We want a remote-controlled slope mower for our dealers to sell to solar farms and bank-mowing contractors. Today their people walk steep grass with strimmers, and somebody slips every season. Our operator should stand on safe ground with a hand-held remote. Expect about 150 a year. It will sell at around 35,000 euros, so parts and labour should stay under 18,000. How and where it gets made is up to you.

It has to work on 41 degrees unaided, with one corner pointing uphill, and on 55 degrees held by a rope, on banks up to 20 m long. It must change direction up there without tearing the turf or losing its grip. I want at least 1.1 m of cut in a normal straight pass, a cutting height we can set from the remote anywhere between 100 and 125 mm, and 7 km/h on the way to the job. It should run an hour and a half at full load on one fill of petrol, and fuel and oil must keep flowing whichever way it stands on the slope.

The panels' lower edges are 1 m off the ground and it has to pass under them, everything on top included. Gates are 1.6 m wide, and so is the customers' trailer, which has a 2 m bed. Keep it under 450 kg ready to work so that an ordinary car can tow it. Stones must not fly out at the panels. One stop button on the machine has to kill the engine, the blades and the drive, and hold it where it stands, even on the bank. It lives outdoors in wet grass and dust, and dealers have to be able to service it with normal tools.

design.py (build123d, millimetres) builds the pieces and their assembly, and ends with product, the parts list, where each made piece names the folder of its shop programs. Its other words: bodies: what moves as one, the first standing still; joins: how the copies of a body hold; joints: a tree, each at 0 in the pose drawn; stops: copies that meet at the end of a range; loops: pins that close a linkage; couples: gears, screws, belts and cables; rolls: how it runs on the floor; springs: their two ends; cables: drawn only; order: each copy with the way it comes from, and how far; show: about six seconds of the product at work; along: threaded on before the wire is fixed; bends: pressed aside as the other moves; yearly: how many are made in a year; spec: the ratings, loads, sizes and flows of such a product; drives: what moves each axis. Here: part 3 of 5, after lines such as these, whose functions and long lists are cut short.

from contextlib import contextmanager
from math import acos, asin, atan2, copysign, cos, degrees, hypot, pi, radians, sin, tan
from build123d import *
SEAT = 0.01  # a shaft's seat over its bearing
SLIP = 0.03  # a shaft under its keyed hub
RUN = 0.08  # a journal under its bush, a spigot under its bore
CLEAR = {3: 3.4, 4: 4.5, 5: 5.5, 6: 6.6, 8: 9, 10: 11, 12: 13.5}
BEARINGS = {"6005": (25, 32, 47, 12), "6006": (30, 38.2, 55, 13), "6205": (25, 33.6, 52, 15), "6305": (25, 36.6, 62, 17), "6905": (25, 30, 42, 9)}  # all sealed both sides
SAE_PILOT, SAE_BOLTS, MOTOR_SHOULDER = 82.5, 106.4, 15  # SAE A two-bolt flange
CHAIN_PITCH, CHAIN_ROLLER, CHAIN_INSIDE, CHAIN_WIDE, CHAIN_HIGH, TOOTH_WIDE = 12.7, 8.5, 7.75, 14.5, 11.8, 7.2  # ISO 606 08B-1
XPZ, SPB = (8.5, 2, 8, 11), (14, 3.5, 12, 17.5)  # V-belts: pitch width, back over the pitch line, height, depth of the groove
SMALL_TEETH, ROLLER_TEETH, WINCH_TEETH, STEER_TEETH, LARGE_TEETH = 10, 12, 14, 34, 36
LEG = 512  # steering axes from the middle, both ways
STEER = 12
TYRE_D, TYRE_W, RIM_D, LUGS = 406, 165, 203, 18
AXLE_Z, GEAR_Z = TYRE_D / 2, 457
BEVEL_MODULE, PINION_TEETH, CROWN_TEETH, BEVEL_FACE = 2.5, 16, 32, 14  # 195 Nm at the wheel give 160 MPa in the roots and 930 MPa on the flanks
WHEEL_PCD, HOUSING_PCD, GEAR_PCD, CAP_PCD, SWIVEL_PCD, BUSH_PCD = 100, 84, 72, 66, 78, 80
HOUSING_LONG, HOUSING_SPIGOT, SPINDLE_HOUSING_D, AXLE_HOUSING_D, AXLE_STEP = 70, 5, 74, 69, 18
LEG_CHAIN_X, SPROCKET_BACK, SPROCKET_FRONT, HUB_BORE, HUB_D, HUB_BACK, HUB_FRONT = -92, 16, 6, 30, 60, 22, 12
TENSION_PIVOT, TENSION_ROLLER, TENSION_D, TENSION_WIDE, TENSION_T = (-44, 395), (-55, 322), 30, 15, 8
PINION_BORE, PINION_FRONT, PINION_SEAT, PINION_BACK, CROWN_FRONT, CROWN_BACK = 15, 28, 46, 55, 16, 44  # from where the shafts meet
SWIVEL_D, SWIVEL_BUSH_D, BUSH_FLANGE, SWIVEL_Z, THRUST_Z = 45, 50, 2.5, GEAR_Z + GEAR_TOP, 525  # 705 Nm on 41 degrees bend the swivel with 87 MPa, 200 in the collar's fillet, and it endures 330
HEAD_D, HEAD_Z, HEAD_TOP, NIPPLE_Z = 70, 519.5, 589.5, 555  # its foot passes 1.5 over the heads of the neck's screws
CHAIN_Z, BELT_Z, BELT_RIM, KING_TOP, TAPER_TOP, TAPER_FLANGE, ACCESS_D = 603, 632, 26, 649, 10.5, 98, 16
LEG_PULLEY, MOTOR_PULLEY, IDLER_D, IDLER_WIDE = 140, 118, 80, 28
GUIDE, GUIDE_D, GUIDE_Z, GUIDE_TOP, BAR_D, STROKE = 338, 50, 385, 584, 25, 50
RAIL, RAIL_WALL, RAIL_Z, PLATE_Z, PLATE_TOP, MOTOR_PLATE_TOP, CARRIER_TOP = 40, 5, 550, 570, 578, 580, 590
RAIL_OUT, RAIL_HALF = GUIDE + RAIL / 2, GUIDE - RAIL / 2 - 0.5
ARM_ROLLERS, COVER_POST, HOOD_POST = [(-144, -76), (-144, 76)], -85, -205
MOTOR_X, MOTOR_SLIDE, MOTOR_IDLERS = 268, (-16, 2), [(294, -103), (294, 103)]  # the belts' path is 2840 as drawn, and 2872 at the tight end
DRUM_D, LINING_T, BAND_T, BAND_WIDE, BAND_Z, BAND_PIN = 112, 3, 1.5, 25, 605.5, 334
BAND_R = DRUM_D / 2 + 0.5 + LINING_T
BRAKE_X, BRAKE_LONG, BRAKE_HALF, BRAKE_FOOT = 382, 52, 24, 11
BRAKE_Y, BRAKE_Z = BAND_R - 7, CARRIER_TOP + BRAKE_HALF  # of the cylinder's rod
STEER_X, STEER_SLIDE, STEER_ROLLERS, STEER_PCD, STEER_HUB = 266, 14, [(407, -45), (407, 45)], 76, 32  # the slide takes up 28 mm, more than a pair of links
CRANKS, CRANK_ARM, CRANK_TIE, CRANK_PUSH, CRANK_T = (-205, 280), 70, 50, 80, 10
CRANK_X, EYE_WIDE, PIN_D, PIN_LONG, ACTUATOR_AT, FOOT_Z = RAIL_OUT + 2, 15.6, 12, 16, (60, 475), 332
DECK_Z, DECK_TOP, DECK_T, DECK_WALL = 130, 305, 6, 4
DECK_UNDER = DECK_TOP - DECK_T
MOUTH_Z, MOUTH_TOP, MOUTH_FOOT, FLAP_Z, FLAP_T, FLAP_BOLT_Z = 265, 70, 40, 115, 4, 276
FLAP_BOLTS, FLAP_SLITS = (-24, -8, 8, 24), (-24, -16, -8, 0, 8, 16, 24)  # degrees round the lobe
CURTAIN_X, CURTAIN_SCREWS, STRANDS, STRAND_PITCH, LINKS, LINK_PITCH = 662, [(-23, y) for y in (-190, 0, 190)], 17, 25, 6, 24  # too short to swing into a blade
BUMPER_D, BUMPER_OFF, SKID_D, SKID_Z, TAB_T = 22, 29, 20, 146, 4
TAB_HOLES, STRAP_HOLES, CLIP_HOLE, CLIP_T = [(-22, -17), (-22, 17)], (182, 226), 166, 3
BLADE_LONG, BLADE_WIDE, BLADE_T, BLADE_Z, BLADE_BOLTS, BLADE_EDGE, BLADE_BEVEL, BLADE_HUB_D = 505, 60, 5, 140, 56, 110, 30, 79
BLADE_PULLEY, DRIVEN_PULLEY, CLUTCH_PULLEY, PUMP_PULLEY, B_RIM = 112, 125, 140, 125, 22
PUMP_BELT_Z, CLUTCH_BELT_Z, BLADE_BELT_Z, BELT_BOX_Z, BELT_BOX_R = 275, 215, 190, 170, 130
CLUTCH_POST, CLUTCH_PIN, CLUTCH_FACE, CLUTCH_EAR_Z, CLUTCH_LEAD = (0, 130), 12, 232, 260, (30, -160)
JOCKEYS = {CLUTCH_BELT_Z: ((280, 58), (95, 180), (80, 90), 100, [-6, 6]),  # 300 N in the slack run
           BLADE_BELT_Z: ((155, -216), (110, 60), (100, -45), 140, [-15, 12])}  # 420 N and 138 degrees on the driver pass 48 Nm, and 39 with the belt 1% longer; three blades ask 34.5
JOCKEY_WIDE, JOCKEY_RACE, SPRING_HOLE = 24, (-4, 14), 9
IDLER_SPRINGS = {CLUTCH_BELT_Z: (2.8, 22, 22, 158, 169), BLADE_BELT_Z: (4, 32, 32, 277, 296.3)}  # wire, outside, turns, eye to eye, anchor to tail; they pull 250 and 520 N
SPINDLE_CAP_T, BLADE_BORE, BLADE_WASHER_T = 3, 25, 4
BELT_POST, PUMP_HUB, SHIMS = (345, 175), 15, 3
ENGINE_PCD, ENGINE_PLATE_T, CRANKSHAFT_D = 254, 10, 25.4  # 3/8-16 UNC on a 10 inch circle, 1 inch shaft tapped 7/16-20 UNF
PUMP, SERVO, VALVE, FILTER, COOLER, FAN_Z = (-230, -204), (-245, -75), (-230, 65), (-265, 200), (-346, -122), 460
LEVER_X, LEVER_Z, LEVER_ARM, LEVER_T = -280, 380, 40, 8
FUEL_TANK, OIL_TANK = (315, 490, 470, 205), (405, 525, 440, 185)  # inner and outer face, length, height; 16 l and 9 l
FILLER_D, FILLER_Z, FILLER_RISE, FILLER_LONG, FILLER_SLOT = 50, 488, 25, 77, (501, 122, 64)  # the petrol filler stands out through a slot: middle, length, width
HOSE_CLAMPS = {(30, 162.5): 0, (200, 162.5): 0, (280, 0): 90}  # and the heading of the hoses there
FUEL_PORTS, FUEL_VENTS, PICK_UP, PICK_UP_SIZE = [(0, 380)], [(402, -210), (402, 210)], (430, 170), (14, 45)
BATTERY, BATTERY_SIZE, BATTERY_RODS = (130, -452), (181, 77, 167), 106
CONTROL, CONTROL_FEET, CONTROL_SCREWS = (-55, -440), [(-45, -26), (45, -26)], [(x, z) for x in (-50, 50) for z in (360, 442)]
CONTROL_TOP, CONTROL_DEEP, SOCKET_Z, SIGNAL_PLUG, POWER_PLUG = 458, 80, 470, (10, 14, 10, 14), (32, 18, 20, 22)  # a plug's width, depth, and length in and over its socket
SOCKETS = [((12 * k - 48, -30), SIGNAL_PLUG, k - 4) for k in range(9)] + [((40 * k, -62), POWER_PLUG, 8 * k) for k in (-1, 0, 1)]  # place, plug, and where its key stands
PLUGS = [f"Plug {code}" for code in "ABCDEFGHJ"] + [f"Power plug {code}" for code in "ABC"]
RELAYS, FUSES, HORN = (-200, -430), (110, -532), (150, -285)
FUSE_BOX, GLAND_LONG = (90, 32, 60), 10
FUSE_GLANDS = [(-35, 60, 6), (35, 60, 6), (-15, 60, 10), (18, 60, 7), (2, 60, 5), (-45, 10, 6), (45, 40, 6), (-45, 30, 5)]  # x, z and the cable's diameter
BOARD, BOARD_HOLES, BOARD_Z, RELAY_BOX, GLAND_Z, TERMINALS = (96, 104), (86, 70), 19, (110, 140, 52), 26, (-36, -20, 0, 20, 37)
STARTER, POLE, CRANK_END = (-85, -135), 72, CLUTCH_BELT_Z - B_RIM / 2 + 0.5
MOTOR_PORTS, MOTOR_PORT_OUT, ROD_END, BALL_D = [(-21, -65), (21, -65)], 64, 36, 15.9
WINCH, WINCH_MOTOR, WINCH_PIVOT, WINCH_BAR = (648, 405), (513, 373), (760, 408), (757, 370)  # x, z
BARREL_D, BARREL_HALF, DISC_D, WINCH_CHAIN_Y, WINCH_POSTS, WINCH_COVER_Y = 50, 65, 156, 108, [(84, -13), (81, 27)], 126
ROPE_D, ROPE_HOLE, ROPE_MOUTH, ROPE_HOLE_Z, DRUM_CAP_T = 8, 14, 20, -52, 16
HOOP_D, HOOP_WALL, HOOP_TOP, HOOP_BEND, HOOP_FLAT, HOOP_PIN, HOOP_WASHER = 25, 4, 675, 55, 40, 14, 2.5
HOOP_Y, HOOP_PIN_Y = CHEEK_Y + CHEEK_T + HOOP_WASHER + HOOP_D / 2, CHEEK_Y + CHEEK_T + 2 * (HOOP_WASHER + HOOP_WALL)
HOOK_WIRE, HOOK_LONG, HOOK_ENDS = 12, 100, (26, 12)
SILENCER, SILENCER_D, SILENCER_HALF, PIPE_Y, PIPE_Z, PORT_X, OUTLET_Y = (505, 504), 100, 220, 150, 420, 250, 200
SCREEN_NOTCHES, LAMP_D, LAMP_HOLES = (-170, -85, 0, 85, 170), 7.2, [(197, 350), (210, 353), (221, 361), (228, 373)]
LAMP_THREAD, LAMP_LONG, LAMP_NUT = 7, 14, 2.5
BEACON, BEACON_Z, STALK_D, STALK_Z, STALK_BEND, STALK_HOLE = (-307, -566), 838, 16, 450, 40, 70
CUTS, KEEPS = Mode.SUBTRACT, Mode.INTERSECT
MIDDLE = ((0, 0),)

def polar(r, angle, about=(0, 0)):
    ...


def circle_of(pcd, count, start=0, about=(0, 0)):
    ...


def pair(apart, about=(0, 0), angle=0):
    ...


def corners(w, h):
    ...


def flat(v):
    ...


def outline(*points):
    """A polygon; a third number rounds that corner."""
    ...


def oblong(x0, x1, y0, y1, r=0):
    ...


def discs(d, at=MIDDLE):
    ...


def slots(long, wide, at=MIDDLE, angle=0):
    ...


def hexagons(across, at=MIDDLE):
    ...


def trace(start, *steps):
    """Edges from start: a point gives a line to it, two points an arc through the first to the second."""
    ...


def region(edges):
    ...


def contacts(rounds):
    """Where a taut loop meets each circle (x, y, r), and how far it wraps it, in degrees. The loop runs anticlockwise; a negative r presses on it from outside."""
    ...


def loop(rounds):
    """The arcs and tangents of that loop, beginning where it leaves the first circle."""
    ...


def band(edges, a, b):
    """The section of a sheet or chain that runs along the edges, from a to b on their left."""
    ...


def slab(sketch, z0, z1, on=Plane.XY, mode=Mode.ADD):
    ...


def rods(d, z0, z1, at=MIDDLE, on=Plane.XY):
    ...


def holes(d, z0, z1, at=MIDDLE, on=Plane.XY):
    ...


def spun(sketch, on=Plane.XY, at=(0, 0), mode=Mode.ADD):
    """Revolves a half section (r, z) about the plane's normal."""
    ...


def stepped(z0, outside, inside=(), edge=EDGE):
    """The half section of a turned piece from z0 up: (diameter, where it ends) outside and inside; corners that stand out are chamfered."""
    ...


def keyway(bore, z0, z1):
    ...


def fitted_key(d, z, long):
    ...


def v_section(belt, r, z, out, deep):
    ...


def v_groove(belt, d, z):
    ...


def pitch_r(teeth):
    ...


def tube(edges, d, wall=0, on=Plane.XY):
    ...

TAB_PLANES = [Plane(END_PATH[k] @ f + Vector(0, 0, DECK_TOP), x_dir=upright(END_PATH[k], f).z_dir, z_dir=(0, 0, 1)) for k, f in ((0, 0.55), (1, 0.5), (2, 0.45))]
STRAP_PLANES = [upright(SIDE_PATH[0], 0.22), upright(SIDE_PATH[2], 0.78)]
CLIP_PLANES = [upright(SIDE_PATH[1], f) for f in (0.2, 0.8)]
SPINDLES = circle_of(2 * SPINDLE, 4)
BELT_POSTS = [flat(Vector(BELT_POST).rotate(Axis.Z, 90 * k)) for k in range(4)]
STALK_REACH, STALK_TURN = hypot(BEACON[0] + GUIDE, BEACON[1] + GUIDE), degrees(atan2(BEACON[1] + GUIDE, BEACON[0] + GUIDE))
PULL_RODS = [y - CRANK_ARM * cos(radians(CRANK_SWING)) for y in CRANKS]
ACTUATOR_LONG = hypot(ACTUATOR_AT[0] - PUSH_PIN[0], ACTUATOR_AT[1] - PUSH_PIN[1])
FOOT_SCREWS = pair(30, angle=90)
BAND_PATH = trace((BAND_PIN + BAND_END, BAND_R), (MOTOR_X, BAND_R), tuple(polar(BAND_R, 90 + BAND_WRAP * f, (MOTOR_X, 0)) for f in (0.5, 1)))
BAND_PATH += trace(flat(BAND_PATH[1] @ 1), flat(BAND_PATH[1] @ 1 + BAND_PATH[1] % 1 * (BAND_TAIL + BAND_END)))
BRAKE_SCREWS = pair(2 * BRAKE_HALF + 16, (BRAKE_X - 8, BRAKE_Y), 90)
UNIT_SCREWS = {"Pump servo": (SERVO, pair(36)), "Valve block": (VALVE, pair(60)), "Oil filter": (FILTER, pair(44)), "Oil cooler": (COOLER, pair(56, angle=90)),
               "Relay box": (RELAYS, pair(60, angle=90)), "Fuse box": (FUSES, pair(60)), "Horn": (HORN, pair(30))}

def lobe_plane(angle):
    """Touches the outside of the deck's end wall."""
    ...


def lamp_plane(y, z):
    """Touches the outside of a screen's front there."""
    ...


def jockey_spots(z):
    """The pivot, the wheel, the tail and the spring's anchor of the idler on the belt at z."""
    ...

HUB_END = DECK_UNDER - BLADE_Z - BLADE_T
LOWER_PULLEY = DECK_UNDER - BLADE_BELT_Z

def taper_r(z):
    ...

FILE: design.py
def make_rod_end_ball():
    with BuildPart() as part:
        Sphere(BALL_D / 2)
        rods(12.5, -PIN_LONG / 2, PIN_LONG / 2)
        holes(8, -PIN_LONG, PIN_LONG)
    return part.part


def make_stop_collar():
    with BuildPart() as part:
        spun(stepped(-23, [(45, 0)], [(BAR_D, 0)], 1))
        holes(8, 0, BAR_D, [(0, -11.5)], Plane.YZ)
    return part.part


def make_grease_nipple():
    with BuildPart() as part:
        spun(stepped(-6, [(6, 1), (4.5, 7), (6.5, 11)], edge=0))
        slab(hexagons(7), 0, 4)
    return part.part


def make_taper_bush():
    """Its screws, moved to the two tapped holes, press it out of the sprocket."""
    low, under, bore, rim = HEAD_TOP + BUSH_FLANGE + 0.7 - CHAIN_Z, TAPER_TOP - 5, (SWIVEL_D - RUN) / 2, TAPER_FLANGE / 2
    with BuildPart() as part:
        spun(outline((bore, low), (taper_r(low), low), (taper_r(under), under), (rim, under), (rim, TAPER_TOP), (bore, TAPER_TOP)))
        slab(Rot(0, 0, 45) * oblong(0, rim + 1, -1, 1), low, TAPER_TOP, mode=CUTS)
        holes(CLEAR[8], under, TAPER_TOP, pair(BUSH_PCD, angle=90))
        holes(8, under, TAPER_TOP, pair(BUSH_PCD))
    return part.part


def bevel_teeth(teeth, mate, turn):
    """Involute teeth of 20 degrees on the back cone; the cones' apex is the origin, and turn sets them to the keyway."""
    m, cone, press = BEVEL_MODULE, atan2(teeth, mate), radians(20)
    far, r = m * hypot(teeth, mate) / 2, m * teeth / 2 / cos(cone)
    involute = lambda angle: tan(angle) - angle
    half = lambda u: degrees(0.75 * m / r + involute(press) - involute(acos(min(1, r * cos(press) / (r + u)))))
    flank = [polar(r + u * m, half(u * m), (-r, 0)) for u in (-1.5, -0.55, -0.25, 0, 0.35, 0.7, 1)]
    tooth = [(u, -v) for u, v in flank] + flank[::-1]
    along = Plane((0, 0, 0), x_dir=(cos(cone), 0, -sin(cone)), z_dir=(sin(cone), 0, cos(cone)))
    one = Solid.make_loft([(along.offset(far * f) * outline(*[(u * f, v * f) for u, v in tooth])).wire() for f in (1.005 - BEVEL_FACE / far, 0.995)], ruled=True)
    add([one.rotate(Axis.Z, 360 * (k + turn) / teeth) for k in range(teeth)])


def make_bevel_pinion():
    r = PINION_BORE / 2
    with BuildPart() as part:
        spun(outline((r, PINION_FRONT), (11.7, PINION_FRONT), (17.3, 41.3), (14.5, 42.7), (14.5, PINION_SEAT), (12.5 + SEAT / 2, PINION_SEAT), (12.5 + SEAT / 2, PINION_BACK), (r, PINION_BACK)))
        bevel_teeth(PINION_TEETH, CROWN_TEETH, 0)
        keyway(PINION_BORE, 0, PINION_BACK)
    return part.part


def make_crown_wheel():
    with BuildPart() as part:
        spun(outline((12.5, CROWN_FRONT), (26, CROWN_FRONT), (26.4, 15.5), (38.7, 22.7), (36.5, 27), (22, 29), (22, CROWN_BACK), (12.5, CROWN_BACK)))
        bevel_teeth(CROWN_TEETH, PINION_TEETH, 0.5)
        keyway(25, 0, CROWN_BACK)
    return part.part


def v_belt(belt, rounds):
    path = Wire(loop(rounds))
    with BuildPart() as part:
        sweep(Plane(path @ 0, x_dir=(path % 0).cross(Vector(0, 0, 1)), z_dir=path % 0) * v_section(belt, 0, 0, belt[1], belt[2] - belt[1]), path)
    return part.part


def roller_chain(rounds, sprockets):
    edges, marks, run = loop(rounds), [], 0
    for k in [*range(1, len(rounds)), 0]:
        line, arc = edges[2 * k - 2], edges[2 * k - 1]
        run += line.length
        if k in sprockets:
            (teeth, turn), (on, wrap), r = sprockets[k], contacts(rounds)[k], rounds[k][2]
            seats = [(turn + 360 * (j + 0.5) / teeth - on - 180 * (r < 0)) * (1 if r > 0 else -1) % 360 for j in range(teeth)]
            marks += sorted(run + abs(r) * radians(a) for a in seats if a <= abs(wrap))
        run += arc.length
    path, spots = Wire(edges), []
    for a, b in zip(marks, marks[1:] + [marks[0] + run]):
        links = round((b - a) / CHAIN_PITCH)
        free = [a + CHAIN_PITCH + (b - a - 2 * CHAIN_PITCH) * j / (links - 2) for j in range(links - 1)]
        spots += [flat(path @ (along % run / run)) for along in (a, *free)]
    with BuildPart() as part:
        for s in (1, -1):
            slab(band(edges, -CHAIN_HIGH / 2, CHAIN_HIGH / 2), s * CHAIN_INSIDE / 2, s * CHAIN_WIDE / 2)
        with Locations(*spots):
            Cylinder(CHAIN_ROLLER / 2 - 0.125, CHAIN_INSIDE)
    return part.part

def in_step(rounds, k, teeth, turn, way):
    """The turn of the chain roller after (way 1) or before (-1) the sprocket k, at which its seats meet the same chain."""
    here, there = rounds[k], rounds[k + way]
    (on, wrap), (next_on, next_wrap) = contacts(rounds)[k], contacts(rounds)[k + way]
    leaves, meets = on + wrap * (way > 0) + 180 * (here[2] < 0), next_on + next_wrap * (way < 0) + 180 * (there[2] < 0)
    run = (hypot(there[0] - here[0], there[1] - here[1]) ** 2 - (there[2] - here[2]) ** 2) ** 0.5
    links = copysign(teeth, here[2]) * (leaves - turn) / 360 + way * run / CHAIN_PITCH
    return meets - links * 360 / copysign(ROLLER_TEETH, there[2])


def make_curtain_chain():
    """One strand; its first link is halved for the weld."""
    with BuildPart() as part:
        for k in range(LINKS):
            top = 4 - k * (LINK_PITCH + 0.5)
            slab(band(loop([(0, top, 4.5), (0, top + 9 - LINK_PITCH, 4.5)]), 0, -6), -2.5, 2.5, Plane.YZ if k % 2 else Plane.XZ)
        split(bisect_by=Plane.XY, keep=Keep.BOTTOM)
    return part.part


def make_pump_fan():
    with BuildPart() as part:
        rods(40, -4, 18)
        for angle in range(0, 360, 60):
            slab(Pos(0, 9) * Rot(0, 0, -30) * oblong(-14, 14, -1, 1), 14, 58, Plane.YZ.rotated((0, 0, angle)))
        slab(discs(22.1) - oblong(8.05, 12, -12, 12), -4, 0, mode=CUTS)  # driven by the shaft's flat
        holes(32, 2, 18)
        holes(8.4, 0, 2)
    return part.part


def flanged_idler(d, wide):
    with BuildPart() as part:
        spun(stepped(-wide / 2, [(d + 6, 2 - wide / 2), (d, wide / 2 - 2), (d + 6, wide / 2)], [(26.2, wide / 2)], 0))
    return part.part


def idler_race(low, top):
    with BuildPart() as part:
        spun(stepped(low, [(26, top)], [(10.2, top)], 0))
    return part.part


def idler_spring(z):
    """As it is stretched, along z from the middle of one eye to the middle of the other; the eyes are crossed."""
    wire, outside, turns, eyes, _ = IDLER_SPRINGS[z]
    r = (outside - wire) / 2
    start, end = 2.5 * r, eyes - 1.55 * r
    pitch = (end - start) / turns
    coils = [Edge.make_helix(pitch, pitch, r, (0, 0, start + k * pitch)) for k in range(turns)]
    near = [Plane.XZ * e for e in trace(polar(r, 30), ((0, -r), (-r, 0)), (-r, start / 2))]
    far = Plane.YZ * trace((r, eyes), ((0, eyes + r), polar(r, 180, (0, eyes))))[0]
    leads = Edge.make_spline([near[1] @ 1, (0, -r, start - 2), coils[0] @ 0], [near[1] % 1, coils[0] % 0]), Edge.make_spline([coils[-1] @ 1, far @ 0], [coils[-1] % 1, far % 0])
    with BuildPart() as part:
        tube([*near, leads[0], *coils, leads[1], far], wire)
    return part.part


# ---------------------------------------------------------------- bought units


def make_tyre():
    r, bead, half = TYRE_D / 2, RIM_D / 2, TYRE_W / 2
    root, lug = r - 17, [(44, -8), (44, 8), (-2, 48), (-24, half), (-44, half), (-18, 40), (32, -8)]
    with BuildPart() as part:
        extrude(Sketch([Rot(0, 0, 180 * (k + 0.1) / LUGS) * (Plane.YZ.offset(r - 60) * outline(*[(y, z * (-1) ** k) for y, z in lug][::(-1) ** k])) for k in range(2 * LUGS)]), amount=65)
        spun(region(trace((r - 42, -73), polar(r, -22), ((r, 0), polar(r, 22)), (r - 42, 73), (root - 4, 0), (r - 42, -73))), mode=KEEPS)
        spun(region(trace((bead, -66), (bead + 12, -66), ((144, -half), polar(root, -21)), ((root, 0), polar(root, 21)), ((144, half), (bead + 12, 66)), (bead, 66),
                          (bead, 56), (145, 70), (root - 12, 0), (145, -70), (bead, -56), (bead, -66))))
    return part.part


def make_wheel_rim():
    bead = RIM_D / 2
    side = [(bead - 14, 22), (bead, 38), (bead, 66), (bead + 11, 66), (bead + 11, 69), (bead - 3, 69), (bead - 3, 40), (bead - 17, 24)]
    with BuildPart() as part:
        spun(outline(*side, (bead - 17, 14), (66, 4), (HUB_D / 2 + 0.1, 4), (HUB_D / 2 + 0.1, 0), (67, 0), (bead - 17, 9), *[(r, -z) for r, z in side[::-1]]))
        holes(CLEAR[10], 0, 4, circle_of(WHEEL_PCD, 4, 45))
        rods(9, 28, 62, [(bead - 11, 0)])
    return part.part


def make_engine():
    base = DECK_TOP + ENGINE_PLATE_T
    with BuildPart() as part:
        spun(outline((0, base), (118, base), (128, 400), (0, 400)))
        rods(32, base, base + 35, circle_of(ENGINE_PCD, 4, 45))
        slab(oblong(-130, 130, -118, 118, 50), 395, 545)
        for hand in (1, -1):
            bank = Plane(Rot(0, 0, 45 * hand) * Location(Plane.YZ))
            slab(oblong(-45, 45, 425, 530, 15), 100, 284, bank)
            for z in range(160, 250, 16):
                slab(oblong(-60, 60, 410, 541), z, z + 5, bank)
            slab(oblong(hand * PIPE_Y - 40, hand * PIPE_Y + 40, PIPE_Z - 22, PIPE_Z + 22, 10), 170, PORT_X, Plane.YZ)
            holes(24, PORT_X - 30, PORT_X, [(hand * PIPE_Y, PIPE_Z)], Plane.YZ)
            holes(8, PORT_X - 20, PORT_X, pair(56, (hand * PIPE_Y, PIPE_Z)), Plane.YZ)
        slab(region(loop([(0, 0, 185), (150, -140, 70), (150, 140, 70)])), 540, 655)
        fillet(part.edges().group_by(Axis.Z)[-1], 25)
        spun(outline((0, 655), (112, 655), (104, 685, 10), (0, 685)))
        slab(oblong(135, 295, -115, 115, 30), 590, 695)
        rods(76, 415, 545, [STARTER])
        rods(68, -120, -178, [(0, 362)], Plane.YZ)
        slab(oblong(-10, 30, -136, -110), 470, 500)
        holes(35.2, base, base + 60)
        holes(9.525, base, base + 24, circle_of(ENGINE_PCD, 4, 45))
    return part.part


def make_crankshaft():
    shoulder = PUMP_BELT_Z + 18
    with BuildPart() as part:
        spun(stepped(CRANK_END, [(CRANKSHAFT_D - SLIP, shoulder), (35, DECK_TOP + ENGINE_PLATE_T + 59.8)]))
        fitted_key(CRANKSHAFT_D, (CRANK_END + shoulder) / 2, 80)
        holes(11.11, CRANK_END, CRANK_END + 32)
    return part.part


def make_clutch_rotor():
    """The keyed hub with its friction disc; the field rides on it."""
    top = PUMP_BELT_Z - B_RIM / 2
    with BuildPart() as part:
        spun(stepped(CLUTCH_BELT_Z - B_RIM / 2, [(35, CLUTCH_FACE), (156, 238), (35, CLUTCH_EAR_Z + 0.1), (42, top)], [(CRANKSHAFT_D, top)]))
        keyway(CRANKSHAFT_D, BLADE_BELT_Z, top)
    return part.part


def make_clutch_pulley():
    """With the armature; it runs free on the hub until the field draws it against the disc."""
    with BuildPart() as part:
        spun(stepped(CLUTCH_BELT_Z - B_RIM / 2, [(CLUTCH_PULLEY + 2 * SPB[1], CLUTCH_BELT_Z + B_RIM / 2), (156, CLUTCH_FACE)], [(35.2, CLUTCH_FACE)]))
        v_groove(SPB, CLUTCH_PULLEY, CLUTCH_BELT_Z)
    return part.part


def make_clutch_field():
    with BuildPart() as part:
        rods(150, 238.2, CLUTCH_EAR_Z)
        slab(slots(100, 32, [(0, CLUTCH_POST[1] - 30)], 90), CLUTCH_EAR_Z - 4, CLUTCH_EAR_Z)
        holes(35.2, BLADE_BELT_Z, CLUTCH_EAR_Z)
        slab(slots(CLUTCH_PIN + 10, CLUTCH_PIN + 3, [CLUTCH_POST], 90), BLADE_BELT_Z, CLUTCH_EAR_Z, mode=CUTS)
    return part.part


def make_silencer():
    header = loop([(PORT_X + 6, PIPE_Z, 0), (SILENCER[0] - 75, PIPE_Z + 45, 45), (*SILENCER, 0)])[:3]
    with BuildPart() as part:
        rods(SILENCER_D, -SILENCER_HALF, SILENCER_HALF, [SILENCER], Plane.XZ)
        for y in (PIPE_Y, -PIPE_Y):
            tube(header, 28, on=Plane.XZ.offset(y))
            slab(slots(78, 36, [(y, PIPE_Z)]), PORT_X, PORT_X + 6, Plane.YZ)
            holes(CLEAR[8], PORT_X, PORT_X + 6, pair(56, (y, PIPE_Z)), Plane.YZ)
            holes(24, PORT_X, PORT_X + 100, [(y, PIPE_Z)], Plane.YZ)
        rods(30, SILENCER[0], SILENCER[0] + 66, [(OUTLET_Y, SILENCER[1] - 2)], Plane.YZ)
        holes(27, SILENCER[0], SILENCER[0] + 66, [(OUTLET_Y, SILENCER[1] - 2)], Plane.YZ)
    return part.part


def sae_flange():
    return region(loop([(0, 0, 47), (0, SAE_BOLTS / 2, 13), (0, 0, 47), (0, -SAE_BOLTS / 2, 13)]))


def make_pump():
    with BuildPart() as part:
        slab(sae_flange(), 0, 16)
        rods(SAE_PILOT, -DECK_T, 0)
        rods(84, 16, 40)
        slab(oblong(-45, 55, -43, 43, 14), 40, 150)
        slab(oblong(-75, -30, -30, 10, 6), 18, 50)
        holes(22.2, -DECK_T, 150)
        holes(18.2, -45, -20, [(0, LEVER_Z - DECK_TOP)], Plane.YZ)
        holes(CLEAR[10], 0, 16, pair(SAE_BOLTS, angle=90))
    return part.part


def make_pump_shaft():
    end, top = PUMP_BELT_Z - PUMP_HUB + 0.5 - DECK_TOP, FAN_Z - DECK_TOP
    with BuildPart() as part:
        spun(stepped(end, [(17 - SLIP, PUMP_BELT_Z + PUMP_HUB - DECK_TOP), (22, top)]))
        fitted_key(17, PUMP_BELT_Z - DECK_TOP, 28)
        slab(oblong(8, 12, -12, 12), top - 4.5, top, mode=CUTS)
        holes(8, end, end + 20)
        holes(8, top - 20, top)
    return part.part


def make_square_shaft():
    """The pump's trunnion, and the servo's output; z = 0 is the lever's seat."""
    with BuildPart() as part:
        rods(18, -29.8, 0)
        slab(oblong(-6, 6, -6, 6), 0, LEVER_T - 0.5)
        holes(6, -10, LEVER_T)
    return part.part


def unit_screw_holes(name):
    holes(6, 0, 12, UNIT_SCREWS[name][1])


def make_pump_servo():
    with BuildPart() as part:
        slab(oblong(-30, 30, -28, 28, 6), 0, 98)
        holes(18.2, -30, -5, [(0, LEVER_Z - DECK_TOP)], Plane.YZ)
        unit_screw_holes("Pump servo")
    return part.part


def make_valve_block():
    with BuildPart() as part:
        slab(oblong(-45, 45, -50, 50, 3), 0, 140)
        rods(38, 50, 100, [(-22, 45), (22, 45)], Plane.XZ)
        rods(38, 140, 185, [(20, 5)])
        unit_screw_holes("Valve block")
    return part.part


def make_oil_filter():
    with BuildPart() as part:
        slab(oblong(-38, 38, -38, 38, 4), 0, 55)
        spun(outline((0, 55), (37, 55), (37, 160, 10), (0, 160)))
        unit_screw_holes("Oil filter")
    return part.part


def make_oil_cooler():
    """A finned core behind its fan, which blows along -x over the oil tank."""
    with BuildPart() as part:
        slab(oblong(-30, 30, -65, 65, 4), 8, 140)
        slab(oblong(-30, 30, -40, 40, 4), 0, 8)
        slab(discs(112, [(0, 76)]) - discs(44, [(0, 76)]), 10, 30, Plane.YZ, CUTS)
        slab(Sketch([oblong(-52, 52, z, z + 6) for z in range(23, 130, 10)]), -30, 10, Plane.YZ, CUTS)
        unit_screw_holes("Oil cooler")
    return part.part


def make_orbital_motor():
    with BuildPart() as part:
        slab(sae_flange(), -14, 0)
        rods(SAE_PILOT, 0, 6)
        rods(78, -45, -14)
        slab(oblong(-42, 42, -42, 42, 26), -85, -45)
        spun(stepped(-155, [(72, -135), (88, -85)], edge=2))
        slab(hexagons(19, MOTOR_PORTS), -30, -MOTOR_PORT_OUT, Plane.XZ)
        holes(CLEAR[12], -14, 0, pair(SAE_BOLTS, angle=90))
        holes(32.2, -50, 6)
    return part.part


def make_winch_motor():
    """With its disc brake on the tail."""
    with BuildPart() as part:
        add(make_orbital_motor())
        spun(stepped(-190, [(88, -150)], edge=2))
    return part.part


def make_orbital_motor_shaft():
    with BuildPart() as part:
        spun(stepped(-49.8, [(32, MOTOR_SHOULDER), (25 - SLIP, MOTOR_SHOULDER + 25.5)]))
        fitted_key(25, MOTOR_SHOULDER + 13, 22)
        holes(8, MOTOR_SHOULDER + 5.5, MOTOR_SHOULDER + 25.5)
    return part.part


def make_brake_cylinder():
    near, far = BRAKE_X - BRAKE_LONG / 2, BRAKE_X + BRAKE_LONG / 2
    with BuildPart() as part:
        for half, top in ((BRAKE_HALF, BRAKE_Z + BRAKE_HALF), (BRAKE_HALF + 16, CARRIER_TOP + BRAKE_FOOT)):
            slab(oblong(near, far, BRAKE_Y - half, BRAKE_Y + half, 3), CARRIER_TOP, top)
        holes(12.1, near, BRAKE_X, [(BRAKE_Y, BRAKE_Z)], Plane.YZ)
        holes(CLEAR[8], CARRIER_TOP, BRAKE_Z, BRAKE_SCREWS)
    return part.part


def make_brake_rod():
    with BuildPart() as part:
        rods(12, BAND_PIN, BRAKE_X - 10, [(BRAKE_Y, BRAKE_Z)], Plane.YZ)
        slab(oblong(BAND_PIN - 10, BAND_PIN + 8, BAND_R - 14, BAND_R), BAND_Z - BAND_WIDE / 2, BAND_Z + BAND_WIDE / 2)
        holes(8, 0, -DRUM_D, [(BAND_PIN, BAND_Z)], Plane.XZ)
    return part.part


def make_brake_lining():
    with BuildPart() as part:
        slab(Pos(-MOTOR_X, 0) * band(BAND_PATH[1:2], 0, LINING_T), -BAND_WIDE / 2, BAND_WIDE / 2)
    return part.part


def make_steering_motor():
    with BuildPart() as part:
        spun(stepped(-66, [(96, 0)], edge=3))
        rods(40, 24, -60, [(-30, -38)], Plane.XZ)
        rods(76, -55, -190, [(-30, -40)], Plane.XZ)
        holes(25.2, -40, 0)
        holes(8, -18, 0, circle_of(STEER_PCD, 4, 45))
    return part.part


def make_steering_motor_shaft():
    shoulder, end = CHAIN_Z - STEER_HUB - PLATE_Z, CHAIN_Z + SPROCKET_FRONT - 0.5 - PLATE_Z
    with BuildPart() as part:
        spun(stepped(-39.8, [(25, shoulder), (20 - SLIP, end)]))
        fitted_key(20, (shoulder + end) / 2, 36)
        holes(8, end - 20, end)
    return part.part


def make_actuator():
    with BuildPart() as part:
        slab(slots(44, 22, [(11, 0)]), -EYE_WIDE / 2, EYE_WIDE / 2)
        slab(slots(72, 36, [(-17, 2)]), 26, 62, Plane.YZ)
        rods(30, 62, 205, on=Plane.YZ)
        rods(34, 62, 150, [(-35, 2)], Plane.YZ)
        holes(PIN_D, -EYE_WIDE, EYE_WIDE)
        holes(20.2, 64, 205, on=Plane.YZ)
    return part.part


def make_actuator_rod():
    with BuildPart() as part:
        rods(20, ACTUATOR_LONG - 165, ACTUATOR_LONG - 22, on=Plane.YZ)
        slab(slots(44, 22, [(ACTUATOR_LONG - 11, 0)]), -EYE_WIDE / 2, EYE_WIDE / 2)
        holes(PIN_D, -EYE_WIDE, EYE_WIDE, [(ACTUATOR_LONG, 0)])
    return part.part


def make_hose_fitting():
    with BuildPart() as part:
        spun(stepped(-12, [(18, 4), (21, 30)], edge=0))
        slab(hexagons(24), 0, 8)
        holes(12, -12, 30)
    return part.part


def make_banjo_fitting():
    """Its hose leaves along -y."""
    with BuildPart() as part:
        spun(stepped(-12, [(18, 0), (28, 24)], edge=0))
        slab(hexagons(24), 24, 32)
        rods(21, 0, 45, [(0, 12)], Plane.XZ)
        holes(12, -12, 20)
        holes(10, 0, 45, [(0, 12)], Plane.XZ)
    return part.part


def make_fuel_fitting():
    """With a hose tail at each end."""
    with BuildPart() as part:
        spun(stepped(-32, [(6, -12), (18, 4), (8, 30)], edge=0))
        slab(hexagons(24), 0, 8)
        holes(4, -32, 30)
    return part.part


def make_fuel_pick_up():
    """It goes in through the spigot, and slides on its limp hose to the lowest corner of the tank."""
    across, long = PICK_UP_SIZE
    with BuildPart() as part:
        rods(6, 0, 10, on=Plane.YZ)
        slab(hexagons(across), 8, long, Plane.YZ)
        holes(4, 0, long, on=Plane.YZ)
    return part.part


def make_tank_vent():
    with BuildPart() as part:
        spun(stepped(-12, [(18, 4), (22, 22)], edge=0))
        slab(hexagons(24), 0, 8)
        holes(12, -12, 16)
        holes(3, -12, 12, [(0, 13)], Plane.XZ)
    return part.part


def make_sight_glass():
    with BuildPart() as part:
        rods(18, -10, 0)
        slab(hexagons(24), 0, 7)
        holes(14, 5, 7)
    return part.part


def make_clamp_half():
    """z = 0 is the parting, through both hoses."""
    with BuildPart() as part:
        slab(oblong(-15, 15, -26.5, 26.5, 3), 0, 13)
        holes(14, -15, 15, pair(29), Plane.YZ)
        holes(CLEAR[8], 0, 13)
    return part.part


def make_filler_cap():
    with BuildPart() as part:
        spun(stepped(-10, [(36, 0), (56, 16)], edge=1.5))
    return part.part


def make_battery():
    long, wide, high = BATTERY_SIZE
    with BuildPart() as part:
        slab(oblong(-long / 2, long / 2, -wide / 2, wide / 2, 4), 0, high)
        for x in (-POLE, POLE):
            slab(oblong(x - 9, x + 9, -18, 18), high, high + 14)
    return part.part


def make_control_unit():
    with BuildPart() as part:
        slab(oblong(-68, 68, 345, CONTROL_TOP, 5), 0, CONTROL_DEEP, Plane.XZ)
        slab(oblong(-62, 62, 3 - CONTROL_DEEP, -18, 1), CONTROL_TOP, SOCKET_Z)
        for spot, (wide, deep, sunk, _), key in SOCKETS:
            mouth, x, y = Plane((*spot, SOCKET_Z)), wide / 2 + 0.1, deep / 2 + 0.1
            slab(oblong(-x, x, -y, y + 2) + oblong(key - 1.1, key + 1.1, -y - 1.5, 0), -sunk, 0, mouth, CUTS)
            slab(oblong(-3.2, 3.2, y, y + 2.6), -3.2, -0.9, mouth, CUTS)
        holes(5, 0, 12, CONTROL_SCREWS, Plane.XZ)
    return part.part


def plug(k):
    """For socket k alone: with a key rib of its own on one side, and a latch on the other; z = 0 is the socket's mouth."""
    _, (wide, deep, sunk, top), key = SOCKETS[k]
    y = deep / 2
    with BuildPart() as part:
        slab(oblong(-wide / 2, wide / 2, -y, y), -sunk, top)
        slab(oblong(key - 1, key + 1, -y - 1.5, -y), -sunk, 0)
        slab(Pos(y, 0) * outline((0, -sunk), (2, -sunk), (2, -3), (2.5, -1), (2, -1), (2, 8), (1, 8), (1, 1 - sunk), (0, 1 - sunk)), -3, 3, Plane.YZ)
    return part.part


def make_relay_box():
    w, h, high = RELAY_BOX
    with BuildPart() as part:
        slab(oblong(-w / 2, w / 2, -h / 2, h / 2, 5), 0, high)
        slab(oblong(3 - w / 2, w / 2 - 3, 3 - h / 2, h / 2 - 3, 2), 3, high, mode=CUTS)
        rods(10, 3, high, corners(w - 14, h - 14))
        rods(7, 3, BOARD_Z, corners(*BOARD_HOLES))
        rods(14, 3, 13, UNIT_SCREWS["Relay box"][1])
        holes(4, high - 12, high, corners(w - 14, h - 14))
        holes(3, BOARD_Z - 8, BOARD_Z, corners(*BOARD_HOLES))
        holes(8, -h / 2, 3 - h / 2, [(x, GLAND_Z) for x in TERMINALS], Plane.XZ)
        unit_screw_holes("Relay box")
    return part.part


def make_relay_box_lid():
    w, h, high = RELAY_BOX
    with BuildPart() as part:
        slab(oblong(-w / 2, w / 2, -h / 2, h / 2, 5), high, high + 4)
        holes(CLEAR[4], high, high + 4, corners(w - 14, h - 14))
    return part.part


def gland_plane(k):
    x, z, _ = FUSE_GLANDS[k]
    return Plane((x, 0, z), z_dir=(0, 0, 1) if z == FUSE_BOX[2] else (x, 0, 0))


def make_fuse_box():
    """A gland grips each cable."""
    long, deep, tall = FUSE_BOX
    with BuildPart() as part:
        slab(oblong(-long / 2, long / 2, -deep / 2, deep / 2, 4), 0, tall)
        for k, (*_, d) in enumerate(FUSE_GLANDS):
            slab(hexagons(d + 6), 0, GLAND_LONG, gland_plane(k))
            holes(d, 0, GLAND_LONG, on=gland_plane(k))
        unit_screw_holes("Fuse box")
    return part.part


def make_horn():
    with BuildPart() as part:
        spun(stepped(0, [(50, 20), (72, 36)], edge=3))
        unit_screw_holes("Horn")
    return part.part


def make_stop_switch():
    with BuildPart() as part:
        slab(oblong(-30, 30, -30, 30, 6), 0, 48)
        holes(22.2, 30, 48)
        holes(5, 0, 12, pair(40, angle=90))
    return part.part


def make_stop_button():
    with BuildPart() as part:
        spun(outline((0, 30), (11, 30), (11, 60), (20, 60), (20, 72, 6), (0, 72)))
    return part.part


def make_beacon():
    with BuildPart() as part:
        spun(outline((0, 0), (38, 0), (36, 38, 8), (20, 38), (18, 46, 4), (0, 46)))
        holes(5, 0, 12, pair(50))
    return part.part


def make_signal_lamp():
    with BuildPart() as part:
        spun(outline((0, 0), (5, 0), (5, 3, 2), (0, 3)))
        rods(LAMP_THREAD, -LAMP_LONG, 0)
    return part.part


def make_lamp_nut():
    with BuildPart() as part:
        slab(hexagons(9), 0, LAMP_NUT)
        holes(LAMP_THREAD, 0, LAMP_NUT)
    return part.part


def make_wound_rope():
    """26 m of rope as it lies on the drum, with its end through the barrel; the eye is left off"""
    turns, r = 16, 62
    step = 2 * BARREL_HALF / turns
    with BuildPart() as part:
        coils = [(r + rise, step * (k + f) - BARREL_HALF) for k in range(turns) for rise, f in ((3, 0.3), (3, 0.7), (0, 1))]
        core = (BARREL_D - 1) / 2
        spun(region(trace((core, -BARREL_HALF), (r, -BARREL_HALF), *coils, (core, BARREL_HALF), (core, -BARREL_HALF))))
        rods(ROPE_D, -r / 2, r / 2, [(0, ROPE_HOLE_Z)], Plane.XZ)
    return part.part


def make_snap_hook():
    """A pear-shaped karabiner, with the screw sleeve over its gate."""
    large, small = HOOK_ENDS
    path = loop([(0, large, large), (0, HOOK_LONG - small, small)])
    with BuildPart() as part:
        tube(path, HOOK_WIRE)
        rods(HOOK_WIRE + 5, -14, 14, on=Plane(path[0] @ 0.6, z_dir=path[0] % 0.6))
    return part.part


# ---------------------------------------------------------------- where each copy stands, in the order of assembly

PLACES, BODIES, JOINS, JOINTS, COUPLES, LOOPS, DRIVES, SPRINGS, CABLES, STEPS = {}, {"frame": []}, [], [], [], [], [], [], [], [[]]
HOME, OVER, ALONG_X, ALONG_Y = Location(), Rot(180, 0, 0), Location(Plane.YZ), Location(Plane.XZ)
UP, DOWN, OUT, BACK = (0, 0, 1), (0, 0, -1), (1, 0, 0), (-1, 0, 0)
SIDES = [Rot(0, 0, 90 * k) for k in range(4)]
ARMS = [side * Pos(LEG, LEG) * Rot(0, 0, 45) for side in SIDES]
LEGS = [Pos(arm.position) * Rot(0, 0, STEER) for arm in ARMS]


def at(spot, z=0):
    return Pos(spot[0], spot[1], z)


def high(z):
    return Pos(0, 0, z)


def point(place, *spot):
    return [round(v, 4) for v in (place * Pos(*spot or (0, 0, 0))).position]


def heading(place, way=UP):
    return [round(v, 6) for v in (place * Pos(way)).position - place.position]


def enter(piece, place, body):
    PLACES.setdefault(piece, []).append(place)
    BODIES.setdefault(body, []).append(f"{piece}-{len(PLACES[piece])}")
    return BODIES[body][-1]


def step(names, place, way, travel):
    """way is a direction, a list of straight moves from the place outward, or a word for how a belt is laid in place."""
    how = {"in_place": way} if isinstance(way, str) else {"path": [heading(place, move) for move in way]} if isinstance(way, list) else {"from": heading(place, way), "travel": travel}
    STEPS[-1].append({"put": names, **how})


def put(piece, place, body, way=UP, travel=60, **joins):
    """One copy, which comes from way (in its own frame); press=, weld= and so on name what it is joined to."""
    name = enter(piece, place, body)
    step([name], place, way, travel)
    JOINS.extend([name, other, kind] for kind, others in joins.items() for other in ([others] if isinstance(others, str) else others))
    return name


def put_unit(fixed, moving, place, bodies, way=UP, travel=60):
    names = [enter(piece, place, body) for piece, body in zip((fixed, moving), bodies)]
    step(names, place, way, travel)
    return names


@contextmanager
def group(name, place=HOME, way=UP, travel=200):
    STEPS.append([])
    yield
    steps = STEPS.pop()
    STEPS[-1].append({"group": name, "steps": [{"put": steps[0]["put"]} if "put" in steps[0] else steps[0], *steps[1:]]})
    step(["@" + name], place, way, travel)


def screws(kind, d, long, place, body, spots=MIDDLE, grip=None, travel=2):
    """Screws whose heads bear on the place's xy plane; with grip, each has a lock nut that far below."""
    names = [enter(f"{kind} M{d}x{long}", place * at(spot), body) for spot in spots]
    step(names, place, UP, long + travel)
    if grip:
        step([enter(f"Lock nut M{d}", place * at(spot, -grip) * OVER, body) for spot in spots], place, DOWN, long - grip + 2)
    return names


def washered(kind, d, long, place, body, spots=MIDDLE, grip=None):
    across = {5: 15, 6: 17, 8: 24, 10: 30}[d]
    step([enter(f"Washer {d}x{across}", place * at(spot), body) for spot in spots], place, UP, 10)
    screws(kind, d, long, place * high(WASHERS[across]), body, spots, grip and grip + WASHERS[across])


def shaft_end(place, body, washer=24):
    name = put(f"Washer 8x{washer}", place, body, travel=10)
    screws("Button screw", 8, 16, place * high(WASHERS[washer]), body)
    return name


def bearing(size, place, bodies, housing, shaft=None, way=UP, travel=60):
    outer, inner = put_unit(f"Bearing {size} 2RS outer", f"Bearing {size} 2RS inner", place, bodies, way, travel)
    JOINS.extend([[outer, housing, "press"]] * bool(housing) + [[inner, shaft, "press"]] * bool(shaft))
    return outer, inner


def hinge(name, on, place, moves=None, **more):
    JOINTS.append({"name": name, "type": "hinge", "on": on, "moves": moves or name, "at": point(place), "axis": heading(place), **more})
    return moves or name


def belted(follows, drive, wheels, belt):
    COUPLES.append({"follows": follows, "drive": drive, "between": list(wheels), "belt": belt})


def idler(kind, place, on):
    body = hinge(f"{kind.lower()} {len(PLACES.get(f'{kind} wheel', [])) + 1}", on, place)
    put_unit(f"{kind} race", f"{kind} wheel", place, (on, body), travel=25)


def link(name, a, b, plane, on, to):
    """A threaded rod with two rod ends, whose balls are screwed tight at a and b of the plane."""
    long = hypot(b[0] - a[0], b[1] - a[1])
    line = plane * at(a, PIN_LONG / 2) * Rot(0, 0, degrees(atan2(b[1] - a[1], b[0] - a[0])))
    rod = 5 * round((long - 45) / 5)
    with group(name, line, UP, 20):
        put(f"Rod M8x{rod}", line * Pos((long + rod) / 2, 0) * ALONG_X, name)
        for end, body in ((line, on), (line * Pos(long, 0) * Rot(0, 0, 180), to)):
            put("Nut M8", end * ALONG_X * high(ROD_END), name, DOWN, 30)
            step([enter("Rod end", end, name), enter("Rod end ball", end, body)], end, BACK, 20)
    for spot, body in ((a, on), (b, to)):
        screws("Cap screw", 8, 25, plane * at(spot, PIN_LONG), body)
    hinge(name, on, line)
    LOOPS.append({"between": [name, to], "at": point(line, long, 0, 0), "axis": heading(line)})


WASHERS = {15: 1.2, 17: 3, 24: 2, 30: 2.5, 32: 3, 40: 4}  # outside diameter: thickness
STEERS = ["steer", "steer 2", "steer 3", "steer 4"]
BACK_A, BACK_B, ROLLER_R = IDLER_D / 2 + XPZ[1], {z: JOCKEYS[z][3] / 2 + SPB[1] for z in JOCKEYS}, pitch_r(ROLLER_TEETH)
LEG_CHAIN = [(0, GEAR_Z, pitch_r(SMALL_TEETH)), (*TENSION_ROLLER, -(TENSION_D + CHAIN_HIGH) / 2), (0, AXLE_Z, pitch_r(LARGE_TEETH))], {0: (SMALL_TEETH, 0), 2: (LARGE_TEETH, 0)}
WINCH_CHAIN = [(*WINCH, pitch_r(LARGE_TEETH)), (*WINCH_MOTOR, pitch_r(WINCH_TEETH))], {0: (LARGE_TEETH, 0), 1: (WINCH_TEETH, 0)}
STEER_ROUNDS = [(*point(arm, *spot)[:2], r) for arm in ARMS for spot, r in ((ARM_ROLLERS[0], -ROLLER_R), ((0, 0), pitch_r(STEER_TEETH)), (ARM_ROLLERS[1], -ROLLER_R))]
STEER_ROUNDS[6:6] = [(*point(SIDES[2], *spot)[:2], r) for spot, r in ((STEER_ROLLERS[0], ROLLER_R), ((STEER_X, 0), -pitch_r(SMALL_TEETH)), (STEER_ROLLERS[1], ROLLER_R))]
STEER_SPROCKETS = {7: (SMALL_TEETH, 0), **{k: (STEER_TEETH, STEER) for k in (1, 4, 10, 13)}}
CHAIN_ROLLERS = {k + way: (ROLLER_TEETH, in_step(STEER_ROUNDS, k, *STEER_SPROCKETS[k], way)) for k in (1, 4, 10, 13, 7) for way in (-1, 1)}
STEER_CHAIN = STEER_ROUNDS, STEER_SPROCKETS | CHAIN_ROLLERS
TRAVEL_BELT = [(LEG, -LEG, LEG_PULLEY / 2), (*point(ARMS[3], *ARM_ROLLERS[1])[:2], -BACK_A), (*point(ARMS[0], *ARM_ROLLERS[0])[:2], -BACK_A), (LEG, LEG, LEG_PULLEY / 2),
               (*MOTOR_IDLERS[1], -BACK_A), (MOTOR_X, 0, MOTOR_PULLEY / 2), (*MOTOR_IDLERS[0], -BACK_A)]
PUMP_BELT = [(0, 0, PUMP_PULLEY / 2), (*PUMP, PUMP_PULLEY / 2)]
CLUTCH_BELT = [(0, 0, CLUTCH_PULLEY / 2), (*SPINDLES[0], DRIVEN_PULLEY / 2), (*jockey_spots(CLUTCH_BELT_Z)[1], -BACK_B[CLUTCH_BELT_Z])]
BLADE_BELT = [*[(*s, BLADE_PULLEY / 2) for s in SPINDLES], (*jockey_spots(BLADE_BELT_Z)[1], -BACK_B[BLADE_BELT_Z])]
STALK_PLACE = Pos(-GUIDE, -GUIDE) * Rot(0, 0, STALK_TURN)
STALK_ROOT = STALK_PLACE * Pos(GUIDE_D / 2, 0, STALK_Z) * ALONG_X
FILLER_PLACE = SIDES[1] * Pos(FUEL_TANK[1], 0, FILLER_Z) * Rot(0, -FILLER_RISE, 0)
FILLER_END = FILLER_PLACE * ALONG_X * high(FILLER_LONG)
LAMP_PLACES = [SIDES[3] * Location(lamp_plane(*spot)) for spot in LAMP_HOLES]
HOOK_PLACE = Pos(WINCH_PIVOT[0], HOOP_BEND - HOOP_Y, HOOP_TOP + (HOOP_D + HOOK_WIRE) / 2) * Rot(-90, 0, 0)
UNDER = high(DECK_UNDER) * OVER  # screws that go up through the deck


def from_below(spots):
    return [(x, -y) for x, y in spots]


def deck_unit(name, travel=200):
    spot, screw_spots = UNIT_SCREWS[name]
    if name not in PLACES:
        put(name, at(spot, DECK_TOP), "deck", travel=travel)
    screws("Cap screw", 6, 16, at(spot) * UNDER, "deck", screw_spots)

def build_deck():
    with group("deck weldment"):
        top = put("Deck top", HOME, "deck")
        put("Battery seat", at(BATTERY, DECK_TOP), "deck", weld=top)
        inner, skirt = [put("Belt wall", side, "deck", DOWN, 140, weld=top) for side in SIDES], []
        for side in SIDES[::2]:
            end, flank = [put(name, side, "deck", DOWN, 180, weld=top) for name in ("Deck end wall", "Deck side wall")]
            left = put("Deck corner wall", side, "deck", DOWN, 180, weld=top)
            right = put("Deck corner wall", side * high(DECK_Z + DECK_UNDER) * OVER, "deck", UP, 180, weld=top)
            skirt += [right, end, left, flank]
        for walls in (inner, skirt):  # their upright seams are welded over the full height, so that each is a closed ring that stiffens the top
            JOINS.extend([wall, walls[k - 1], "weld"] for k, wall in enumerate(walls))
    put("Grommet", at(CLUTCH_LEAD, DECK_UNDER), "deck", travel=15)
    for spot in BELT_POSTS:
        put("Belt cover post", at(spot) * UNDER, "deck", travel=180)
    put("Clutch post", at(CLUTCH_POST), "deck", DOWN, 180)
    screws("Button screw", 8, 20, high(DECK_TOP), "deck", BELT_POSTS + [CLUTCH_POST])
    for name, z in (("Short idler post", CLUTCH_BELT_Z), ("Long idler post", BLADE_BELT_Z)):
        for spot in jockey_spots(z)[::3]:
            put(name, at(spot) * UNDER, "deck", travel=180)
            screws("Button screw", 8, 20, at(spot, DECK_TOP), "deck")
    for k, side in enumerate(SIDES[::2], 1):
        curtain = side * Pos(CURTAIN_X, 0, DECK_UNDER)
        with group(f"curtain {k}", side, DOWN):
            bar = put("Curtain bar", curtain, "deck")
            for j in range(STRANDS):
                put("Curtain chain", curtain * Pos(0, (j - STRANDS // 2) * STRAND_PITCH, -TAB_T), "deck", DOWN, weld=bar)
        screws("Button screw", 6, 20, curtain * high(DECK_T), "deck", CURTAIN_SCREWS, DECK_T + TAB_T)
        put("Flap", side, "deck", DOWN, 180)
        put("Flap strip", side, "deck", BACK, 20)
        for angle in FLAP_BOLTS:
            screws("Button screw", 6, 20, side * Location(lobe_plane(angle)) * Pos(0, FLAP_BOLT_Z), "deck", grip=DECK_WALL + FLAP_T + 3.04)
        with group(f"bumper {k}"):
            bumper = put("Bumper", side * high(DECK_TOP - BUMPER_D / 2), "deck")
            for tab in TAB_PLANES:
                put("Bumper tab", side * Location(tab), "deck", weld=bumper)
        for tab in TAB_PLANES:
            screws("Button screw", 6, 20, side * Location(tab) * high(TAB_T), "deck", TAB_HOLES, TAB_T + DECK_T)
        with group(f"side rail {k}", side, (0, 1, 0)):
            rail = put("Side rail", side * high(SKID_Z), "deck")
            for strap in STRAP_PLANES:
                put("Rail strap", side * Location(strap), "deck", DOWN, weld=rail)
            for clip in CLIP_PLANES:
                put("Rail clip", side * Location(clip), "deck", DOWN, weld=rail)
        for clip in CLIP_PLANES:
            screws("Button screw", 6, 16, side * Location(clip) * Pos(0, CLIP_HOLE, CLIP_T), "deck", grip=CLIP_T + DECK_WALL + 0.04)
        for strap in STRAP_PLANES:
            screws("Button screw", 6, 16, side * Location(strap) * high(TAB_T), "deck", [(0, z) for z in STRAP_HOLES], TAB_T + DECK_WALL)
        for y in PULL_RODS:
            put("Rod foot", side * Pos(RAIL_OUT, y) * ALONG_X, "deck", (0, 1, 0))
            screws("Cap screw", 6, 20, side * Pos(RAIL_OUT + 6, y) * UNDER, "deck", FOOT_SCREWS)
    for side in SIDES:
        bar = side * Pos(GUIDE, GUIDE) * Rot(0, 0, 45)
        put("Guide bar", bar, "deck")
        screws("Cap screw", 12, 30, bar * UNDER, "deck")
        put("Stop collar", bar * high(GUIDE_Z - 2), "deck", travel=280)
        put("Set screw M8x10", bar * Pos(BAR_D / 2 + 10, 0, GUIDE_Z - 13.5) * ALONG_X, "deck", travel=12)


def build_power():
    for spot, angle in HOSE_CLAMPS.items():
        parting = at(spot, DECK_TOP + 13) * Rot(0, 0, angle)
        put("Clamp half", parting * OVER, "deck", DOWN)
        put("Clamp half", parting, "deck")
        put("Washer 8x24", at(spot, DECK_TOP + 26), "deck")
        screws("Hex bolt", 8, 45, at(spot, DECK_TOP + 28), "deck", grip=DECK_T + 28)
    put("Engine plate", high(DECK_TOP), "deck")
    engine = put_unit("Engine", "Crankshaft", HOME, ("deck", hinge("crankshaft", "deck", high(DECK_TOP))), travel=130)
    for spot in circle_of(ENGINE_PCD, 4, 45):
        put("Engine bolt", at(spot) * UNDER, "deck", travel=40)
    pump = at(PUMP, DECK_TOP)
    lever = lambda spot: Pos(LEVER_X, spot[1], LEVER_Z) * Rot(0, 0, 180) * ALONG_X
    arms = hinge("pump lever", "deck", lever(PUMP), range=[-15, 15]), hinge("servo lever", "deck", lever(SERVO))
    step([enter("Pump", pump, "deck"), enter("Pump shaft", pump, hinge("pump shaft", "deck", pump)), enter("Pump trunnion", lever(PUMP), arms[0])], pump, UP, 60)
    screws("Hex bolt", 10, 35, at(PUMP) * UNDER, "deck", pair(SAE_BOLTS, angle=90), DECK_T + 16)
    servo = [enter("Pump servo", at(SERVO, DECK_TOP), "deck"), enter("Servo output", lever(SERVO), arms[1])]
    step(servo, HOME, BACK, 100)
    DRIVES.append({"joint": "pump lever", "by": servo, "rated": 8, "peak": 15, "speed": 120})
    for name in ("Pump servo", "Valve block", "Oil filter"):
        deck_unit(name)
    for spot, body in zip((PUMP, SERVO), arms):
        put("Pump lever", lever(spot), body, travel=12)
        washered("Cap screw", 6, 16, lever(spot) * high(LEVER_T), body)
    link("servo link", (0, LEVER_ARM), (PUMP[1] - SERVO[1], LEVER_ARM), lever(PUMP) * high(LEVER_T), *arms)
    deck_unit("Oil cooler")
    put("Pump fan", at(PUMP, FAN_Z), "pump shaft")
    shaft_end(at(PUMP, FAN_Z + 2), "pump shaft")

    groove = at(PUMP, PUMP_BELT_Z)
    pulleys = [put("Pump pulley half", groove, "pump shaft", DOWN), put("Engine pulley", high(PUMP_BELT_Z) * OVER, "crankshaft", travel=100)]
    for k in range(SHIMS):
        put("Shim", groove * OVER * high(k - SHIMS / 2), "pump shaft")
    put("Pump pulley half", groove * OVER, "pump shaft")
    shaft_end(groove * OVER * high(PUMP_HUB), "pump shaft", 32)
    belted("pump shaft", "crankshaft", pulleys, put("Pump belt", high(PUMP_BELT_Z), "deck", "wound"))
    clutch = [enter("Clutch field", HOME, "deck"), enter("Clutch rotor", HOME, "crankshaft"), enter("Clutch pulley", HOME, hinge("clutch", "deck", high(CLUTCH_BELT_Z)))]
    step(clutch, HOME, DOWN, 100)
    put("Washer 11x35", high(CRANK_END - 0.5) * OVER, "crankshaft")
    put("Clutch bolt", high(CRANK_END - 4.5) * OVER, "crankshaft", travel=35)

    wheels = []
    for k, spot in enumerate(SPINDLES, 1):
        down = at(spot) * UNDER
        body = hinge(f"blade {k}", "deck", at(spot, DECK_UNDER))
        with group(f"spindle {k}", down):
            housing = put("Bearing housing", down, "deck")
            rings = [bearing("6205", down * high(-HOUSING_SPIGOT), ("deck", body), housing, way=DOWN)[1]]
            put("Bearing spacer", down * high(15 - HOUSING_SPIGOT), body, travel=70)
            rings.append(bearing("6305", down * high(HOUSING_LONG - BEARINGS["6305"][3]), ("deck", body), housing)[1])
            put("Spindle", down, body, DOWN, 170, press=rings)
            put("Thrust ring", down * high(HOUSING_LONG), body, travel=90)
            put("Key 8x7x70", down * high(HUB_END - 42), body, OUT, 10)
            if k == 1:
                driven = put("Driven pulley", down * high(DECK_UNDER - CLUTCH_BELT_Z), body, travel=90)
            else:
                put("Pulley spacer", down, body, travel=90)
            wheels.append(put("Blade pulley", down * high(LOWER_PULLEY), body))
        put("Spindle cap", at(spot, DECK_TOP), "deck", travel=20)
        screws("Button screw", 8, 20, at(spot, DECK_TOP + SPINDLE_CAP_T), "deck", circle_of(HOUSING_PCD, 4, 45))
    for k, z in enumerate(JOCKEYS, 1):
        build_jockey(k, z)
    belts = [put("Clutch belt", high(CLUTCH_BELT_Z), "deck", "wound"), put("Blade belt", high(BLADE_BELT_Z), "deck", "wound")]
    belted("clutch", "blade 1", (clutch[2], driven), belts[0])
    COUPLES.append({"follows": "crankshaft", "drive": "clutch", "between": clutch[1:], "friction": True})
    for k in (2, 3, 4):
        belted(f"blade {k}", "blade 1", (wheels[k - 1], wheels[0]), belts[1])
    DRIVES.append({"joint": "blade 1", "by": engine, "rated": 40, "peak": 46, "speed": 6 * 2900 * CLUTCH_PULLEY // DRIVEN_PULLEY, "brake": True})


def build_jockey(k, z):
    """An idler on a sprung arm, which takes up the stretch of the belt at z."""
    (pivot, wheel, tail, anchor), (_, (_, angle), (_, aside), _, swing), (wire, outside, _, eyes, _) = jockey_spots(z), JOCKEYS[z], IDLER_SPRINGS[z]
    kit, jockey = ("Blade idler", "Blade jockey") if z == BLADE_BELT_Z else ("Idler", "Jockey")
    level = z + JOCKEY_RACE[1] + CRANK_T / 2
    arm = hinge(f"idler arm {k}", "deck", at(pivot, level), range=swing, holds_by="load")
    coil = Location(Plane((*anchor, level), x_dir=polar(-1, aside), z_dir=Vector(tail) - Vector(anchor))) * high(outside / 2 - wire - 8)
    seats = [at(spot, level + CRANK_T / 2 + 2) * OVER for spot in (pivot, anchor)]
    for seat in seats:
        put("Crank sleeve", seat, "deck")
    with group(arm, HOME, DOWN, 100):
        put(f"{kit} arm", at(pivot, level) * Rot(0, 0, angle), arm)
        spring = put(f"{kit} spring", coil, "deck", [(0, 8, 0), (0, 0, -40)])
        STEPS[-1][-1]["turn"] = {"at": point(coil, 0, 0, eyes), "axis": heading(coil, OUT), "angle": -90}
    SPRINGS.append({"copy": spring, "from": ["deck", [*anchor, level]], "to": [arm, [*tail, level]]})
    for seat in seats:
        washered("Hex bolt", 8, 30, seat * high(CRANK_T + 2.2), "deck")
    idler(jockey, at(wheel, z) * OVER, arm)
    screws("Hex bolt", 10, 30, at(wheel, z + JOCKEY_RACE[0]) * OVER, arm)


def build_blades():
    put("Belt cover", high(BELT_BOX_Z), "deck", DOWN)
    screws("Button screw", 8, 16, high(BELT_BOX_Z - 2) * OVER, "deck", from_below(BELT_POSTS))
    for k, spot in enumerate(SPINDLES, 1):
        put("Blade hub", at(spot) * UNDER, f"blade {k}")
        put("Blade", at(spot, BLADE_Z) * Rot(0, 0, 90), f"blade {k}", DOWN)
        screws("Hex bolt", 12, 20, at(spot, BLADE_Z) * OVER, f"blade {k}", pair(BLADE_BOLTS, angle=90))
        put("Washer 13x32", at(spot, BLADE_Z) * OVER, f"blade {k}", travel=15)
        screws("Hex bolt", 12, 25, at(spot, BLADE_Z - BLADE_WASHER_T) * OVER, f"blade {k}")


def build_electrics():
    for name in ("Relay box", "Fuse box", "Horn"):
        deck_unit(name, 40)
    box = at(RELAYS, DECK_TOP)
    put("Relay board", box * high(BOARD_Z), "deck")
    screws("Cap screw", 3, 8, box * high(BOARD_Z + 1.6), "deck", corners(*BOARD_HOLES))
    put("Relay box lid", box, "deck")
    screws("Cap screw", 4, 12, box * high(RELAY_BOX[2] + 4), "deck", corners(RELAY_BOX[0] - 14, RELAY_BOX[1] - 14))
    with group("controller"):
        put("Control bracket", at(CONTROL), "deck")
        put("Control unit", at(CONTROL), "deck", (0, -1, 0))
        screws("Button screw", 5, 12, at(CONTROL) * Rot(0, 0, 180) * ALONG_Y * high(3), "deck", CONTROL_SCREWS)
    screws("Cap screw", 6, 20, at(CONTROL) * UNDER, "deck", from_below(CONTROL_FEET), DECK_T + 3)
    for name, (spot, *_) in zip(PLUGS, SOCKETS):
        put(name, at(CONTROL) * at(spot, SOCKET_Z), "deck", travel=25, snap="Control unit-1")
    top = DECK_TOP + BATTERY_SIZE[2]
    put("Battery", at(BATTERY, DECK_TOP), "deck")
    put("Battery bar", at(BATTERY, top), "deck")
    for spot in pair(BATTERY_RODS, BATTERY, 90):
        put("Rod M6x195", at(spot, top + 13), "deck", travel=200)
        put("Lock nut M6", at(spot) * UNDER, "deck", travel=12)
        put("Lock nut M6", at(spot, top + 4), "deck", travel=12)
